**Product:** ice screw, a removable anchor for frozen waterfalls and glaciers

**Who and why**
- Lead climbers place it one-handed, in thick gloves, often tired. They want it in quickly, with the rope clipped from the first turn so that a dropped screw isn't lost.

**Goals and targets**
- At least 150 mm of screw in the ice, reached in 30 turns or fewer.
- Starts under a 120 N palm push. Once taken out, it can be placed again at once.
- Driving torque is up to 3 N m, for 45 N or less at the hand.
- With the screw fully home, the winding fingers stay at least 40 mm off the ice.
- Winds within 100 mm of its own axis, between bulges in the ice.
- At most 160 g, and at most 280 mm long with its handle.
- The carabiner hangs at least 150 mm from the screw's axis, clear of the winding hand.

**Loads and standards**
- EN 568: hold 10 kN across the screw and 5 kN along it, outward, without breaking. Permanent bending is allowed.
- The clipping point passes the standard's 15 mm gauge.
- A hand may push the handle with 150 N to free a frozen screw.

**Environment**
- Wet, −30 to +10 °C, knocked on rock and crampons, stored damp.

**Business**
- 10,000 a year.
- Premium product: safety, speed and mass come before cost, but cost still counts.
- We are a climbing-hardware maker. Between our shop and regular suppliers we have forging, casting, presswork, machining, welding, heat treatment, plating, plastics and rubber moulding, and industrial sewing.

The designer's answer:

## What the loads ask

There are four cases:

- **Fall across the screw:** 10 kN, entering at the carabiner.
- **Pull along it:** 5 kN outward. The clipping point lies beside the axis, so this also pries.
- **Winding:** 3 N m at 45 N needs a hand radius of at least 67 mm.
- **Freeing a frozen screw:** 150 N on the handle.

The rope stays clipped while the screw turns, so the part that carries it must swivel.

## Layout

| Choice | Taken | Rejected, and why |
|---|---|---|
| Body | Steel tube, 16.5 mm outside, 1 mm wall | A solid bar of that diameter weighs about 320 g. An aluminium tube (yield 500 MPa) of equal bending strength is 19 mm outside over the same bore. It cuts about twice the ice and needs a joined steel tip |
| Clipping | Sewn slings on a small hanger | A 15 mm carabiner eye in the hanger leaves the carabiner far short of 150 mm from the axis, yet moves the load on the plate out to 31 mm. The 5 kN pull then bends the lug with 89 N m, not 35, and for the same reserve the plate must be √(89/35) = 1.6 times as thick |
| Hanger | Closed ring, put on from the head end | An open strip closed round a one-piece head must be bent after hardening |
| Handle | Fixed crank | A folding one adds a hinge and a latch that can ice up; the 280 mm limit leaves room without it |

The closed ring has a price: the head must be separate. A drive collar and a rim ring go on after the hanger.

## Getting into the ice

Four teeth, 10.3 mm deep, cut a ring 16.9 mm outside and 14 mm inside. The hole is wider than the thread's root (16.6 mm) and the shank. Behind the teeth the bore opens to 14.5 mm, which frees the core.

The thread has a 6 mm pitch and stands 1.3 mm high, so 150 mm takes 25 turns. A 4 mm pitch would take 38. The flank toward the head slopes at 40° and spreads an outward pull into the ice; the flank toward the tip is steep, at 15°.

The shank's section modulus is π/32 × (16.5⁴ − 14.5⁴)/16.5 = 178 mm³. At 44 HRC, with a yield of about 1,250 MPa, it carries 222 N m. The ice can thus break back about 22 mm from the hanger before 10 kN bends the tube for good.

## Swivelling and holding

The hanger turns on a 17.3 mm journal with 0.3 mm of play on the diameter and 0.6 mm endwise. Its tape bar is 5.5 mm wide and 4 mm thick, with edges rounded to 1 mm.

**Across.** The ring's two sides carry 10,000/(2 × 6.2 × 4) = 202 MPa. The bar's ends, at the eye's corners, come to about 900 MPa, some 0.7 of yield.

**Along.** The 5 kN acts 20.25 mm from the axis and 7 mm beyond the eye's inner edge, so the two legs see 35 N m. Fully yielded they carry about 68 N m. The ring's sides beside the bore are worked harder. At 6 mm from the axis they are 14.6 mm wide together, and the contact on the far side bends them with 2.9 kN × 15.4 mm = 45 N m. They carry 14.6 × 4²/4 × 1,250 MPa = 73 N m, a reserve of 1.6. A 3 mm plate would carry only 38 N m in the legs and 41 N m beside the bore, which won't do for a piece that stops a fall. The fourth millimetre costs about 6 g and a journal 1 mm wider.

Prying raises the force on the drive collar. With contacts 9.4 mm either side of the axis it is (5 + 5 × 20.25/9.4)/2 = 7.9 kN.

The collar is pressed on, 0.06 mm tight once both faces are plated. That gives at most 55 MPa of contact pressure, and less where the flats thin the collar. At a friction of 0.12 it holds at most 0.12 × 55 × π × 16.5 × 10 = 3.4 kN, which isn't enough. The rim ring therefore backs the collar, with a tongue swaged into a groove in the tube. The wall under the groove is 0.6 mm, and its 28.5 mm² carries 7,900/28.5 = 277 MPa if the load is even; the tongue's 0.4 mm step then bears 7,900/20.2 = 391 MPa. Prying loads one side harder, and that peak must be worked out before release.

## Winding

The crank puts the axle 82.6 mm from the tube's axis. The knob leans inward by 14°, so the hand's radius is 79 mm at its middle. A push of 150 N there gives 11.8 N m; the press fit holds at most 3.4 kN × 8.25 mm = 28 N m, and about 19 N m if the whole collar is taken as thin as at its flats. The push thus needs about 0.04 mm of grip at the worst tolerance.

The crank's hole sits on four flats of the drive collar, 17.9 mm across, with 0.15 mm of play, so the crank rocks about a degree each way. Its two bends lift the knob off the ice. That height also twists the strip where it leaves the hub: 150 N × 51 mm = 7.6 N m, or (3 + 1.8 × 3/20.7) × 7,600/(20.7 × 3²) = 133 MPa of shear. Aluminium 6061-T6 yields at about 150 MPa in shear.

The knob spins on a 6 mm axle between a flange and a washer. With the push 16 mm above the flange, the axle sees 150 × 16/21.2 = 113 MPa. Its 4.2 mm tenon in the crank would see 150 × 17/7.27 = 351 MPa without the flange's support, above annealed 304's yield of about 210 MPa; the flange's share must be worked out.

## Slings

Two linked loops of 12 × 2.5 mm polyethylene tape, specified at 16 kN a strand, put the carabiner 197 mm from the axis. Each seam has 7 bar tacks of 42 stitches in 85 N thread: 7 × 42 × 85 N = 25 kN, against the 5 kN that one strand passes through it. A rubber sleeve covers the lower seam.

## Materials and processes at 10,000 a year

| Piece | Material | Process | What it asks of the shape |
|---|---|---|---|
| Tube | 42CrMo4, nickel plated | Turned and threaded from drawn tube, reamed, milled, hardened, spigot ground | Largest diameter inside 20 mm stock; all behind the front collar passes the hanger's bore |
| Hanger | 42CrMo4, blackened | Blanked, edges milled, hardened | 4.4 mm web between bore and eye |
| Drive collar | 42CrMo4, nickel plated | Turned from tube, flats milled, hardened, bore ground | Flats run out at one end |
| Rim ring | 42CrMo4 as sold, nickel plated | Turned, swaged at assembly | Soft enough to close by 1 mm |
| Crank | 6061-T6, anodised | Progressive die | Bend radii of 5 thicknesses; round holes clear of the bends |
| Knob | PA6 | Injection moulded | Parting at the widest ring |
| Axle | Stainless 304 | Cold headed, riveted | Flange and shoulders along one axis |
| Slings | Polyethylene tape | Cut, folded, bar tacked | Long laps; sewn in place |
| Sleeve | EPDM | Compression moulded | Straight opening for a mandrel |

The washer (ISO 7092 M4) and the polyester thread are bought.

## Order of assembly

1. Rivet the axle into the crank, add knob and washer, and rivet the outer end.
2. Slide the hanger onto the tube and press the drive collar against its shoulder.
3. Set the crank on the flats, knob away from the teeth. Add the rim ring and swage it.
4. Thread and sew the upper loop, then the lower sling through it.
5. Pull the sleeve over the lower eye onto the seam.

## Check against the brief

| Target | Verdict |
|---|---|
| 150 mm in ice | Met: 167 mm to where the front collar begins |
| 30 turns | Met: 25 |
| 120 N start, placed again at once | To be tested in ice |
| 45 N at 3 N m | Met: 38 N at mid-knob, 40 N at its end |
| Fingers 40 mm off the ice | Met: 50 mm at the knob's foot |
| Winds within 100 mm | Met: 89 mm |
| 160 g | Calculated at 150 g; the tape's real weight and the tube's tolerance may use up the rest, so to be weighed |
| 280 mm long | Met: 249 mm |
| Carabiner 150 mm away | Met: 197 mm |
| 15 mm gauge | Met as drawn: 15.2 mm; sewn eyes to be gauged |
| Rope clipped while winding | Met with the sling hanging: the crank clears the tape by over 3 mm. Open when the rope pulls outward |
| 10 kN across, 5 kN along | Across: held by calculation. Along: the hanger holds by calculation, the swage isn't shown until its one-sided load is worked out. Both to be tested, cold |
| 150 N on the handle | Not shown: tenon and slot to be worked out, then tested |
| Wet, cold, knocks, damp storage | To be tested; blackening alone won't keep rust off the hanger, which needs plating |
| Cost | Not costed |

**Weak spots**

- At 5 kN outward the hanger is bent close to yield beside the bore and may take a slight set, which the brief allows.
- The hold against that pull depends on the swage, so the rim ring's outside must be gauged on every screw.
- The slot through the crank's outer bend raises the stress at its end, which may yield a little at 150 N. If the sum confirms it, the slot must end short of the bend.
- Tape and seam strengths are specified values, so samples of each batch must be pulled.
- A rope pulled outward during winding can bring the sling into the crank's path. The hanger needs a guard against this, or the buyer must say whether the rope can be kept low.

design.py (build123d, millimetres) builds the pieces and their assembly, and ends with product, the parts list, where each made piece names the folder of its shop programs. Its other words: bodies: what moves as one, the first standing still; joins: how the copies of a body hold; joints: a tree, each at 0 in the pose drawn; holds_by: the pair that keeps a setting, or hand, or load; order: each copy with the way it comes from, and how far; show: about six seconds of the product at work; stands: false if it is held, hung or bolted down; mounted: what a wall, door or bench holds; set: formed after fitting; slack: loose by nature, but captive; along: threaded on before the wire is fixed; in_place: wound, tied or threaded where it sits; yearly: how many are made in a year; spec: the ratings, loads, sizes and flows of such a product.

FILE: design.py
from math import asin, atan2, cos, degrees, hypot, radians, sin, tan

from build123d import *


# Tube: one piece with its front collar; its axis is z, the points of the teeth lie at z = 0
LENGTH, TUBE_L, SHANK_D = 190, 189, 16.5  # the tube ends inside the rim
BORE, CORE_D, CORE_L = 14.5, 14, 15  # the teeth cut the core narrower than the reamed bore behind them
PITCH, CREST_D, ROOT_D, CREST_W = 6, 19.2, 16.6, 0.3
TIP_D = 16.9  # the thread's root rises to this over the teeth, so that all of them cut a hole wider than root and shank
TIP_FLANK, HEAD_FLANK = 15, 40  # reverse thread: the sloping flank faces the head
CREST_Z, CREST_ANGLE = 6.2, 125  # a point of the crest
THREAD_FROM, RUN_IN, THREAD_TO, RUN_OUT = 5.5, 2.5, 100, 4
TEETH, TOOTH_DEPTH, GULLET_R = 4, 10.3, 2
TOOTH_BEVEL, TOOTH_RAKE = 15, 12  # the front face leans inward and forward
GULLET_FLOOR = 1.5  # each gullet is cut this far from the axis
COLLAR_Z, COLLAR_W, COLLAR_CONE, COLLAR_BLEND = 171.9, 2.2, 40, 3  # the front collar is as high as the crests
JOURNAL_D, JOURNAL_W, JOURNAL_R = 17.3, 4.6, 0.5  # the hanger's seat
SPIGOT_D, SPIGOT_R, SPIGOT_LEAD = 16.5, 0.2, 0.15  # hanger, drive collar, crank and rim ring go on over this end
GROOVE_D, GROOVE_W, GROOVE_TO = 15.7, 1.5, 187.7  # the rim ring is swaged into it

# Drive collar: it passes the hanger's outward pull to the rim ring and the crank's torque to the tube; z = 0 on the journal's shoulder
HEAD_Z, HEAD_L, HEAD_D = COLLAR_Z + JOURNAL_W, 10, 19.6
HEAD_GRIP, HEAD_LEAD = 0.02, 0.2  # a ground press fit, which the plating on both faces tightens further
COVE_D, COVE_Z, COVE_W, COVE_R = 18.2, 2.8, 2.8, 0.8  # a cove parts the middle collar from the flats
FLATS_AF, FLATS_L, SEAT_W = 17.9, 5.2, 3.1  # two long flats, and two short ones against whose ends the crank stands

# Rim ring: z = 0 on the drive collar's end
RIM_Z, RIM_D, RIM_R, RIM_BACK_R, MOUTH_D = HEAD_Z + HEAD_L, 20.5, 1, 0.4, 17.8
RIM_L, TONGUE_W = LENGTH - RIM_Z, 1.1  # its tongue lies in the tube's groove

# Hanger: a closed ring; the lug points along +x
HANGER_T, HANGER_D = 4, 30
HANGER_PLAY, HANGER_CHAMFER = 0.3, 0.3
LUG_W, LUG_FROM, LUG_END, LUG_R, WAIST_BLEND = 30, 4, 23, 7, 5
EYE_W, EYE_FROM, EYE_TO, EYE_R = 16, 13.2, 17.5, 2  # the tape lies flat between the corners
TAPE_EDGE, EDGE_LIFT = 1, 0.02  # radius wherever the tape can bear; on the lug's end it stands off a little, and so leaves no step
HANGER_BORE = JOURNAL_D + HANGER_PLAY

# Crank: the arm points along +x; lengths run from corner to corner in the middle of its thickness
CRANK_T, HUB_D, TIP_R = 3, 30.5, 6
CRANK_PLAY = 0.15  # of the punched hole on the drive collar and its flats
HUB_L, ARM_L, TIP_L = 22, 59, 12
ARM_ANGLE, TIP_ANGLE, BEND_R = 34, 14, 15
ARM_W, HUB_BLEND = 23, 15
ARM_HOLES = [(19.5, 4.5), (26.5, 4)]  # place along the arm, diameter
SLOT_W, SLOT_FROM, SLOT_TO = 3.5, 33, 4  # centres of its ends, along the arm and along the tip
FLAT_TO_ARM = 50

# Knob, washer and axle: z = 0 on the face that each stands on
KNOB_L, KNOB_FOOT_D, KNOB_D, KNOB_WIDEST = 25, 9, 15.4, 19.5
CROWN_R, KNOB_SLOPE = 7.5, 14
FLUTES, FLUTE_R = 14, 1.5
LONG_FLUTE = [(5.7, -1), (6.6, 9), (8.25, 17.4)]  # radius and height of the flute's centre line
SHORT_FLUTE = [(6.3, 26.2), (7.85, 23.6), (8.45, 21.2)]
KNOB_BORE, KNOB_BEARING, RECESS_D, DRAFT = 6.3, 13, 8.4, 0.5
WASHER_D, WASHER_BORE, WASHER_T = 8, 4.3, 0.5  # ISO 7092 M4, which keeps the knob on
FLANGE_D, FLANGE_T = 8.5, 1  # the axle stands on the crank with it
AXLE_D, AXLE_R, TENON_D, END_PLAY = 6, 0.4, 4.2, 0.5
RIVET_D, RIVET_H = 5.6, 0.9  # one head is sunk flush in the crank
WASHER_Z = FLANGE_T + KNOB_BEARING + END_PLAY

# Webbing: tubular tape of high-strength polyethylene that holds 16 kN a strand, drawn as a plain strip with square edges
WEB_W, WEB_T, LAYER_GAP = 12, 2.5, 0.05
ARCH_R, BIGHT_R, BIGHT_DROP = 3, 8, 56  # inside radii over the hanger and under the lower sling
BIGHT_X = ARCH_R - BIGHT_R - WEB_T - LAYER_GAP
WAIST_R, WAIST_DROP, LAP_FROM, LAP_TO = 40, 12, 7, 51  # measured down from the middle of the arch
SLING_L = 125
TOP_EYE_R, CLIP_EYE_R, THROAT_R = 7, 7.6, 3  # the lower eye passes the 15 mm gauge of EN 568
TACKS, TACK_PITCH, TACK_L, TACK_W, TACK_PROUD = 7, 5.5, 10, 0.8, 0.2  # a tack's 42 stitches are drawn as one bar through the weave

# Sleeve
SLEEVE_L, SLEEVE_W, SLEEVE_R, SLEEVE_FROM = 79, 16.5, 6.5, 21
SLEEVE_WALL, SLEEVE_EDGE, SLEEVE_GRIP = 1.5, 0.8, 0.8  # as moulded: it stretches onto the webbing
OPENING_W, OPENING_H = WEB_W - SLEEVE_GRIP, 3 * WEB_T + 2 * LAYER_GAP - SLEEVE_GRIP
CUFF_FROM, CUFF_L, CUFF_W = 0.5, 22, 18.5

AXIS_Z, CRANK_POSE, LOOP_LEAN, SLING_LEAN, SLING_TWIST = 196.7, 35, 9.5, 2, 9
HANGER_Z = COLLAR_Z + (JOURNAL_W - HANGER_T) / 2
ARCH_X, ARCH_DROP, SLING_DROP = HANGER_Z + HANGER_T / 2, EYE_TO + 2.7, 54.8

ON_FLOOR = (Align.CENTER, Align.CENTER, Align.MIN)
ARM = Location((HUB_L, 0, CRANK_T / 2), (0, -ARM_ANGLE, 0))
TIP = ARM * Location((ARM_L, 0, 0), (0, ARM_ANGLE - TIP_ANGLE, 0))
AXLE = TIP * Pos(TIP_L, 0, 0)

# The turned outsides of tube and drive collar: diameter, height and radius of each corner
CONE_Z = COLLAR_Z - COLLAR_W - (CREST_D - SHANK_D) / 2 / tan(radians(COLLAR_CONE))
CRESTS = [(TIP_D, THREAD_FROM, 0), (CREST_D, THREAD_FROM + RUN_IN, 0), (CREST_D, THREAD_TO - RUN_OUT, 0), (SHANK_D, THREAD_TO, 0)]
COLLAR = [(SHANK_D, CONE_Z, COLLAR_BLEND), (CREST_D, COLLAR_Z - COLLAR_W, 0), (CREST_D, COLLAR_Z, 0)]
JOURNAL = [(JOURNAL_D, COLLAR_Z, JOURNAL_R), (JOURNAL_D, HEAD_Z, 0), (SPIGOT_D, HEAD_Z, SPIGOT_R)]
GROOVE = [(SPIGOT_D, GROOVE_TO - GROOVE_W, 0), (GROOVE_D, GROOVE_TO - GROOVE_W, 0), (GROOVE_D, GROOVE_TO, 0), (SPIGOT_D, GROOVE_TO, 0)]
TUBE_MOUTH_D = MOUTH_D - 2 * (LENGTH - TUBE_L)  # one cone runs through the tube's end and the rim ring
TUBE_END = [(SPIGOT_D, TUBE_L - SPIGOT_LEAD, 0), (SPIGOT_D - 2 * SPIGOT_LEAD, TUBE_L, 0), (TUBE_MOUTH_D, TUBE_L, 0)]
HEAD = [(HEAD_D, 0, 0), (HEAD_D, COVE_Z - COVE_W / 2, COVE_R), (COVE_D, COVE_Z, COVE_R), (HEAD_D, COVE_Z + COVE_W / 2, COVE_R), (HEAD_D, HEAD_L, 0)]


def runs(wheels):
    """The straight runs of a line led round circles (x, y, r; r < 0 turns right): start, end and heading of each."""
    found = []
    for (x0, y0, r0), (x1, y1, r1) in zip(wheels, wheels[1:]):
        heading = atan2(y1 - y0, x1 - x0) - asin((r1 - r0) / hypot(x1 - x0, y1 - y0))
        side = Vector(sin(heading), -cos(heading))
        found.append((Vector(x0, y0) + side * r0, Vector(x1, y1) + side * r1, degrees(heading)))
    return found


def lead(wheels):
    """Those runs, with the arcs between them."""
    with BuildLine() as path:
        line = None
        for start, end, _ in runs(wheels):
            if line:
                TangentArc(line @ 1, start, tangent=line % 1)
            line = Line(start, end)
    return path.wire()


def gullet():
    """The gap between two teeth, seen from outside: down the front face, round the root and up the next tooth's back."""
    bevel, rake = radians(TOOTH_BEVEL), radians(TOOTH_RAKE)
    point, next_point = TIP_D / 2 * sin(bevel), -TIP_D / 2 * cos(bevel)
    z = TOOTH_DEPTH - GULLET_R
    return [(point, 0, 0), (point + z * tan(rake) - GULLET_R / cos(rake), z, GULLET_R), (next_point, 0, 0)]


def turned(corners):
    """The line through such corners, with the radius along x and the height along y."""
    with BuildLine() as line:
        FilletPolyline([(d / 2, z) for d, z, _ in corners], radius=[r for *_, r in corners[1:-1]])
    return line.wire()


def make_tube():
    with BuildPart(mode=Mode.PRIVATE) as turn:  # one turn of the thread's groove
        depth, land = (CREST_D - ROOT_D) / 2, CREST_W / 2
        low, high = tan(radians(HEAD_FLANK)), tan(radians(TIP_FLANK))
        with BuildSketch(Plane.XZ):
            Polygon((ROOT_D / 2, land + depth * low), (CREST_D / 2 + 0.1, land - 0.1 * low),
                    (CREST_D / 2 + 0.1, PITCH - land + 0.1 * high), (ROOT_D / 2, PITCH - land - depth * high), align=None)
        sweep(path=Edge.make_helix(PITCH, PITCH, ROOT_D / 2), is_frenet=True)
    with BuildPart() as tube:
        with BuildSketch(Plane.XZ):  # turned wall
            with BuildLine():
                add(turned(CRESTS + COLLAR + JOURNAL + GROOVE + TUBE_END))
                Polyline((TUBE_MOUTH_D / 2, TUBE_L), (BORE / 2, LENGTH - (MOUTH_D - BORE) / 2), (BORE / 2, CORE_L), (CORE_D / 2, CORE_L),
                         (CORE_D / 2, THREAD_FROM), (TIP_D / 2, THREAD_FROM))
            make_face()
        revolve(axis=Axis.Z)
        with Locations([(0, 0, CREST_Z + k * PITCH) for k in range(-2, int(THREAD_TO / PITCH))]):
            add(turn.part, rotation=(0, 0, CREST_ANGLE), mode=Mode.SUBTRACT)
        with BuildSketch(Plane.XZ):  # the ring that the teeth are cut from
            Polygon((CORE_D / 2, 0), (TIP_D / 2, 0), (TIP_D / 2, THREAD_FROM), (SHANK_D / 2, CORE_L), (CORE_D / 2, CORE_L), align=None)
        revolve(axis=Axis.Z)
        for k in range(TEETH):  # gullets
            with BuildSketch(Plane.YZ.rotated((0, 0, 360 * k / TEETH)).offset(GULLET_FLOOR)):
                with BuildLine():
                    front, back = add(lead(gullet())).vertices().sort_by(Axis.Y)[:2]
                    Polyline(front, (front.X * 2, -1), (back.X * 2, -1), back)
                make_face()
        extrude(amount=CREST_D / 2, mode=Mode.SUBTRACT)
    return tube.part


def make_drive_collar():
    with BuildPart() as collar:
        with BuildSketch(Plane.XZ):
            with BuildLine():
                add(turned(HEAD))
                r = (SPIGOT_D - HEAD_GRIP) / 2
                Polyline((HEAD_D / 2, HEAD_L), (r, HEAD_L), (r, HEAD_LEAD), (r + HEAD_LEAD, 0), (HEAD_D / 2, 0))
            make_face()
        revolve(axis=Axis.Z)
        for angle, length in (0, FLATS_L), (90, SEAT_W):  # drive flats
            with Locations((0, 0, HEAD_L)), PolarLocations(FLATS_AF / 2, 2, start_angle=angle):
                Box(HEAD_D, HEAD_D, length, align=(Align.MIN, Align.CENTER, Align.MAX), mode=Mode.SUBTRACT)
    return collar.part


def make_rim_ring(outside=RIM_D, spread=0):
    """As swaged; before that it is wider all through, so that its tongue passes over the tube's end."""
    tongue, bore, mouth = ((d + spread) / 2 for d in (GROOVE_D, SPIGOT_D, MOUTH_D))
    with BuildPart() as ring:
        with BuildSketch(Plane.XZ):
            with BuildLine():
                add(turned([(2 * tongue, 0, 0), (outside, 0, RIM_BACK_R), (outside, RIM_L, RIM_R), (2 * mouth, RIM_L, 0)]))
                Polyline((mouth, RIM_L), (bore, RIM_L - mouth + bore), (bore, TONGUE_W), (tongue, TONGUE_W), (tongue, 0))
            make_face()
        revolve(axis=Axis.Z)
    return ring.part


def hanger_plate():
    with BuildSketch() as plate:
        Circle(HANGER_D / 2)
        with Locations((LUG_END, 0)):
            RectangleRounded(LUG_END - LUG_FROM, LUG_W, LUG_R, align=(Align.MAX, Align.CENTER))
        fillet(plate.edges().sort_by(SortBy.LENGTH)[-1].vertices(), WAIST_BLEND)
    return plate.sketch


def hanger_eye():
    with BuildSketch() as eye:
        with Locations(((EYE_FROM + EYE_TO) / 2, 0)):
            RectangleRounded(EYE_TO - EYE_FROM, EYE_W, EYE_R)
    return eye.sketch


def make_hanger():
    with BuildPart() as hanger:
        extrude(hanger_plate(), HANGER_T, dir=(0, 0, 1))
        extrude(hanger_eye(), HANGER_T, mode=Mode.SUBTRACT)
        fillet(hanger.edges(Select.LAST).filter_by(Plane.XY), TAPE_EDGE)
        with Locations((0, 0, HANGER_T)):
            Hole(HANGER_BORE / 2)
        chamfer(hanger.edges(Select.LAST).filter_by(GeomType.CIRCLE), HANGER_CHAMFER)
        with BuildSketch(Plane.XZ):  # the rounding of the lug's end runs out in its corners
            with Locations((LUG_END + EDGE_LIFT, HANGER_T / 2)):
                Rectangle(2 * TAPE_EDGE, 2 * HANGER_T)
                RectangleRounded(LUG_R, HANGER_T + 2 * EDGE_LIFT, TAPE_EDGE, align=(Align.MAX, Align.CENTER), mode=Mode.SUBTRACT)
        extrude(amount=LUG_W, both=True, mode=Mode.SUBTRACT)
    return hanger.part


def crank_line():
    """The middle of the crank's thickness, seen from the side."""
    corners = Pos(-HUB_D, 0, CRANK_T / 2), ARM, TIP, AXLE * Pos(X=2 * TIP_R)
    with BuildLine() as side:
        FilletPolyline([corner.position for corner in corners], radius=BEND_R + CRANK_T / 2)
    return side.wire()


def crank_plan():
    """The crank's outline, seen along the tube: a round hub, and an arm that tapers to the axle."""
    x = AXLE.position.X
    with BuildSketch() as plan:
        Circle(HUB_D / 2)
        Polygon((0, -ARM_W / 2), (x, -TIP_R), (x + TIP_R + 1, -TIP_R), (x + TIP_R + 1, TIP_R), (x, TIP_R), (0, ARM_W / 2), align=None)
        fillet(plan.vertices().filter_by_position(Axis.X, 0, HUB_D / 2), HUB_BLEND)
    return plan.sketch


def drive_hole():
    with BuildSketch() as hole:
        Circle((HEAD_D + CRANK_PLAY) / 2)
        Rectangle(FLATS_AF + CRANK_PLAY, FLATS_AF + CRANK_PLAY, rotation=-FLAT_TO_ARM, mode=Mode.INTERSECT)
    return hole.sketch


def make_crank():
    with BuildPart() as crank:
        with BuildSketch(Plane.YZ.offset(-HUB_D)):
            Rectangle(2 * HUB_D, CRANK_T, align=(Align.CENTER, Align.MIN))
        sweep(path=crank_line())
        extrude(crank_plan(), ARM_L, dir=(0, 0, 1), mode=Mode.INTERSECT)
        with Locations(AXLE * Location((0, 0, -CRANK_T / 2), (180, 0, 0))):
            CounterSinkHole(TENON_D / 2, RIVET_D / 2, CRANK_T, counter_sink_angle=90)
        extrude(drive_hole(), CRANK_T, dir=(0, 0, 1), mode=Mode.SUBTRACT)
        with BuildSketch(Plane(AXLE)):  # round tip
            Rectangle(HUB_D, HUB_D, align=(Align.MIN, Align.CENTER))
            Circle(TIP_R, mode=Mode.SUBTRACT)
        with BuildSketch(Plane(TIP)):  # the slot runs through the outer bend
            SlotCenterPoint((0, 0), (SLOT_TO, 0), SLOT_W)
        with BuildSketch(Plane(ARM)):
            SlotCenterPoint(((SLOT_FROM + ARM_L) / 2, 0), (SLOT_FROM, 0), SLOT_W)
            for place, d in ARM_HOLES:
                with Locations((place, 0)):
                    Circle(d / 2)
        extrude(amount=CRANK_T, both=True, mode=Mode.SUBTRACT)
    return crank.part


def make_knob():
    with BuildPart() as knob:
        with BuildSketch(Plane.XZ):
            with BuildLine():
                top = degrees(asin((KNOB_L - KNOB_WIDEST) / CROWN_R))
                crown = CenterArc((KNOB_D / 2 - CROWN_R, KNOB_WIDEST), CROWN_R, -KNOB_SLOPE, KNOB_SLOPE + top)
                waist = TangentArc(crown @ 0, (KNOB_FOOT_D / 2, 0), tangent=-(crown % 0))
                draft = tan(radians(DRAFT))
                Polyline(waist @ 1, (KNOB_BORE / 2 + KNOB_BEARING * draft, 0), (KNOB_BORE / 2, KNOB_BEARING), (RECESS_D / 2, KNOB_BEARING),
                         (RECESS_D / 2 + (KNOB_L - KNOB_BEARING) * draft, KNOB_L), crown @ 1)
            make_face()
        revolve(axis=Axis.Z)
        for row, points in enumerate((LONG_FLUTE, SHORT_FLUTE)):
            with BuildPart(mode=Mode.PRIVATE) as flute:
                with BuildLine(Plane.XZ):
                    line = ThreePointArc(points)
                with BuildSketch(Plane(line @ 0, z_dir=line % 0)):
                    Circle(FLUTE_R)
                sweep()
                with Locations(line @ 1):
                    Sphere(FLUTE_R + 0.02)
            with PolarLocations(0, FLUTES, start_angle=row * 180 / FLUTES):
                add(flute.part, mode=Mode.SUBTRACT)
    return knob.part


def make_axle():
    """A flanged pin, riveted at both ends."""
    with BuildPart() as axle:
        Cylinder(FLANGE_D / 2, FLANGE_T, align=ON_FLOOR)
        Cylinder(AXLE_D / 2, WASHER_Z, align=ON_FLOOR)
        fillet(axle.edges().filter_by_position(Axis.Z, FLANGE_T, FLANGE_T).sort_by(SortBy.LENGTH)[0], AXLE_R)
        with Locations((0, 0, -CRANK_T)):
            Cylinder(TENON_D / 2, CRANK_T + WASHER_Z + WASHER_T, align=ON_FLOOR)
            Cone(RIVET_D / 2, TENON_D / 2, (RIVET_D - TENON_D) / 2, align=ON_FLOOR)
        with Locations((0, 0, WASHER_Z + WASHER_T)):
            Cylinder(RIVET_D / 2, RIVET_H, align=ON_FLOOR)
        fillet(axle.edges().sort_by(Axis.Z)[-1], RIVET_H / 2)
    return axle.part


def make_washer():
    with BuildPart() as washer:
        Cylinder(WASHER_D / 2, WASHER_T, align=ON_FLOOR)
        Hole(WASHER_BORE / 2)
    return washer.part


def loop_course():
    """From the inner end down, round the bight, up over the hanger and down the outside of the lap."""
    arch, bight, waist = (r + WEB_T / 2 for r in (ARCH_R, BIGHT_R, WAIST_R))
    return [(BIGHT_X + bight, -LAP_FROM, 0), (BIGHT_X, -BIGHT_DROP, -bight), (-arch - waist, -WAIST_DROP, waist), (0, 0, -arch), (arch, -LAP_TO, 0)]


def sling_course():
    """Up the middle layer, round the top eye, down the back, round the clipping eye and up the front."""
    layer, r = WEB_T + LAYER_GAP, THROAT_R + WEB_T / 2
    top, bottom = -SLEEVE_FROM - 1, -SLEEVE_FROM - SLEEVE_L + 1
    return [(0, bottom, 0), (-r, top, r), (0, -TOP_EYE_R - WEB_T, -TOP_EYE_R - WEB_T / 2), (layer + r, top, r), (layer + r, bottom, r),
            (0, CLIP_EYE_R + WEB_T - SLING_L, -CLIP_EYE_R - WEB_T / 2), (-layer - r, bottom, r), (-layer, top - 1, 0)]


def make_webbing(course):
    path = lead(course)
    with BuildPart() as webbing:
        with BuildSketch(Plane(path @ 0, x_dir=(0, 0, 1), z_dir=path % 0)):
            Rectangle(WEB_W, WEB_T)
        sweep(path=path)
    return webbing.part


def make_upper_loop():
    return make_webbing(loop_course())


def make_lower_sling():
    return make_webbing(sling_course())


def make_tack(layers):
    """A bar tack across the tape, through so many layers."""
    with BuildPart() as tack:
        Box(layers * (WEB_T + LAYER_GAP) + 2 * TACK_PROUD, TACK_L, TACK_W)
        fillet(tack.edges().filter_by(Axis.Y), TACK_PROUD)
    return tack.part


def sleeve_body():
    """The sleeve's outside: its face looks along +z, and its cuff lies at -y."""
    half = OPENING_H / 2 + SLEEVE_WALL
    with BuildPart(mode=Mode.PRIVATE) as cuff:
        with BuildSketch(Plane.XY.offset(-OPENING_H / 2 - SLEEVE_WALL / 2)):
            with Locations((0, (CUFF_L - SLEEVE_L) / 2 + CUFF_FROM)):
                RectangleRounded(CUFF_W, CUFF_L, SLEEVE_R)
        extrude(amount=OPENING_H + SLEEVE_WALL / 2)
        fillet(cuff.edges().filter_by(Plane.XY), SLEEVE_EDGE)
    with BuildPart() as body:
        with BuildSketch():
            RectangleRounded(SLEEVE_W, SLEEVE_L, SLEEVE_R)
        extrude(amount=half, both=True)
        fillet(body.edges().filter_by(Plane.XY), SLEEVE_EDGE)
        add(cuff.part)
    return body.part


def make_sleeve():
    with BuildPart() as sleeve:
        add(sleeve_body())
        Box(OPENING_W, 2 * SLEEVE_L, OPENING_H, mode=Mode.SUBTRACT)
    return sleeve.part


hanging = Location((0, 0, AXIS_Z), (0, 90, 0))
cranked = hanging * Rot(Z=-CRANK_POSE)
on_tube = cranked * Rot(Z=-FLAT_TO_ARM)
on_seat = cranked * Pos(Z=RIM_Z - CRANK_T)
on_tip = on_seat * AXLE * Pos(Z=CRANK_T / 2)
on_flange = on_tip * Pos(Z=FLANGE_T)
in_eye = Location((ARCH_X, 0, AXIS_Z - ARCH_DROP), (0, LOOP_LEAN, 0))
in_loop = in_eye * Location((BIGHT_X, 0, -SLING_DROP), (0, SLING_LEAN, SLING_TWIST))

in_sleeve = in_loop * Pos(Z=-SLEEVE_FROM - SLEEVE_L / 2)
in_lap = in_eye * Pos(ARCH_R, 0, -(LAP_FROM + LAP_TO) / 2)
rows = [Pos(Z=(k - (TACKS - 1) / 2) * TACK_PITCH) for k in range(TACKS)]

if __name__ == "__main__":
    assembly = Compound(children=[
        on_tube * make_tube(),  # Tube-1
        hanging * Pos(Z=HANGER_Z) * make_hanger(),  # Hanger-1
        on_tube * Pos(Z=HEAD_Z) * make_drive_collar(),  # Drive collar-1
        on_seat * make_crank(),  # Crank-1
        on_tube * Pos(Z=RIM_Z) * make_rim_ring(),  # Rim ring-1
        on_tip * make_axle(),  # Axle-1
        on_flange * Pos(Z=END_PLAY / 2) * make_knob(),  # Knob-1
        on_tip * Pos(Z=WASHER_Z) * make_washer(),  # Washer-1
        in_eye * Rot(X=90) * make_upper_loop(),  # Upper loop-1
        in_loop * Plane.YZ.location * make_lower_sling(),  # Lower sling-1
        *[in_lap * row * make_tack(2) for row in rows],  # Loop tack
        *[in_sleeve * row * Rot(Z=90) * make_tack(3) for row in rows],  # Sling tack
        in_sleeve * Rot(X=90) * make_sleeve(),  # Sleeve-1
    ])

knob_axis, eye = Plane(on_tip).z_dir, [HANGER_Z + HANGER_T / 2, 0, AXIS_Z - EYE_TO]
loop_tacks, sling_tacks = ([f"{name} tack-{k + 1}" for k in range(TACKS)] for name in ("Loop", "Sling"))
product = {
    "name": "Ice screw with swivel hanger, sling and crank",
    "yearly": 10000,
    "pieces": {
        "Tube": {"folder": "tube", "material": "alloy steel 42CrMo4", "finish": "nickel"},
        "Hanger": {"folder": "hanger", "material": "alloy steel 42CrMo4", "finish": "blackened steel"},
        "Drive collar": {"folder": "drive_collar", "material": "alloy steel 42CrMo4", "finish": "nickel"},
        "Crank": {"folder": "crank", "material": "aluminium 6061-T6", "finish": "black anodised"},
        "Rim ring": {"folder": "rim_ring", "material": "alloy steel 42CrMo4", "finish": "nickel", "set": True},
        "Washer": {"bought": "ISO7092 M4 washer", "material": "stainless steel 304", "finish": "stainless steel"},
        "Knob": {"folder": "knob", "material": "PA6", "finish": "#969a97 plastic"},
        "Axle": {"folder": "axle", "material": "stainless steel 304", "finish": "stainless steel", "set": True},
        # "fabric" is woven polyethylene in the tapes, and polyester in the thread
        "Upper loop": {"folder": "upper_loop", "material": "fabric", "finish": "#9a9eab fabric"},
        "Lower sling": {"folder": "lower_sling", "material": "fabric", "finish": "#b4b5be fabric"},
        "Loop tack": {"bought": "polyester sewing thread, Tex 135, 85 N", "material": "fabric", "finish": "#6f747e fabric"},
        "Sling tack": {"bought": "polyester sewing thread, Tex 135, 85 N", "material": "fabric", "finish": "#6f747e fabric"},
        "Sleeve": {"folder": "sleeve", "material": "rubber EPDM", "finish": "black rubber"},
    },
    "bodies": {
        "hanger": ["Hanger-1"],
        "loop": ["Upper loop-1", *loop_tacks],
        "sling": ["Lower sling-1", *sling_tacks, "Sleeve-1"],
        "screw": ["Tube-1", "Drive collar-1", "Crank-1", "Rim ring-1", "Axle-1", "Washer-1"],
        "knob": ["Knob-1"],
    },
    "joins": [
        ["Drive collar-1", "Tube-1", "press"],
        ["Rim ring-1", "Tube-1", "crimp"],
        ["Axle-1", "Crank-1", "stake"],
        ["Axle-1", "Washer-1", "stake"],
        *[[tack, "Upper loop-1", "sew"] for tack in loop_tacks],
        *[[tack, "Lower sling-1", "sew"] for tack in sling_tacks],
        ["Sleeve-1", "Lower sling-1", "press"],  # stretched on, and trapped between the eyes
    ],
    "joints": [
        # In ice the tube screws in one pitch a turn, takes the hanger along, and is held by its thread's friction
        {"name": "crank", "type": "hinge", "on": "hanger", "moves": "screw", "at": [HANGER_Z, 0, AXIS_Z], "axis": [-1, 0, 0], "holds_by": "hand"},
        {"name": "knob", "type": "hinge", "on": "screw", "moves": "knob", "at": on_flange.position, "axis": knob_axis},
        {"name": "loop", "type": "hinge", "on": "hanger", "moves": "loop", "at": in_eye.position, "axis": [0, 1, 0], "slack": True},
        {"name": "sling", "type": "hinge", "on": "loop", "moves": "sling", "at": (in_eye * Pos(BIGHT_X, 0, -BIGHT_DROP)).position, "axis": [0, 1, 0], "slack": True},
    ],
    "order": [
        {"put": ["Tube-1"]},
        {"put": ["Hanger-1"], "from": [1, 0, 0], "travel": 25},
        {"put": ["Drive collar-1"], "from": [1, 0, 0], "travel": 20},
        {"group": "handle", "steps": [
            {"put": ["Crank-1"]},
            {"put": ["Axle-1"], "from": knob_axis, "travel": 10},
            {"put": ["Knob-1"], "from": knob_axis, "travel": 25},
            {"put": ["Washer-1"], "from": knob_axis, "travel": 20}]},
        {"put": ["@handle"], "from": [1, 0, 0], "travel": 15},
        {"put": ["Rim ring-1"], "from": [1, 0, 0], "travel": 10},
        {"put": ["Upper loop-1"], "in_place": "threaded"},
        {"put": loop_tacks, "in_place": "threaded"},
        {"put": ["Lower sling-1"], "in_place": "threaded"},
        {"put": sling_tacks, "in_place": "threaded"},
        {"put": ["Sleeve-1"], "along": "Lower sling-1"},
    ],
    "show": [
        {"move": {"crank": 1080, "knob": 1080}, "seconds": 3.5, "steady": True},
        {"move": {"loop": 10, "sling": 10}, "seconds": 1},
        {"move": {"crank": 720, "knob": 720, "loop": 0, "sling": 0}, "seconds": 1.5},
    ],
    "stands": False,
    "mounted": ["Tube-1"],  # the ice holds it
    "spec": {
        "grams": 150,
        "loads": [  # driving torque, a hand's full force on a frozen screw, and what EN 568 asks to be held unbroken across and along the tube
            # A fall comes in at the lower eye; under the full pull along the tube the hanger may take a slight set toward it
            {"joint": "crank", "newton_metres": 3},
            {"on": "Knob-1", "newtons": 150, "way": Plane(on_tip).y_dir, "at": (on_flange * Pos(Z=16)).position},
            {"on": "Lower sling-1", "newtons": 10000, "way": [0, 0, -1], "at": (in_loop * Pos(Z=WEB_T - SLING_L)).position},
            {"on": "Hanger-1", "newtons": 10000, "way": [0, 0, -1], "at": eye},
            {"on": "Hanger-1", "newtons": 5000, "way": [1, 0, 0], "at": eye}],
    },
}
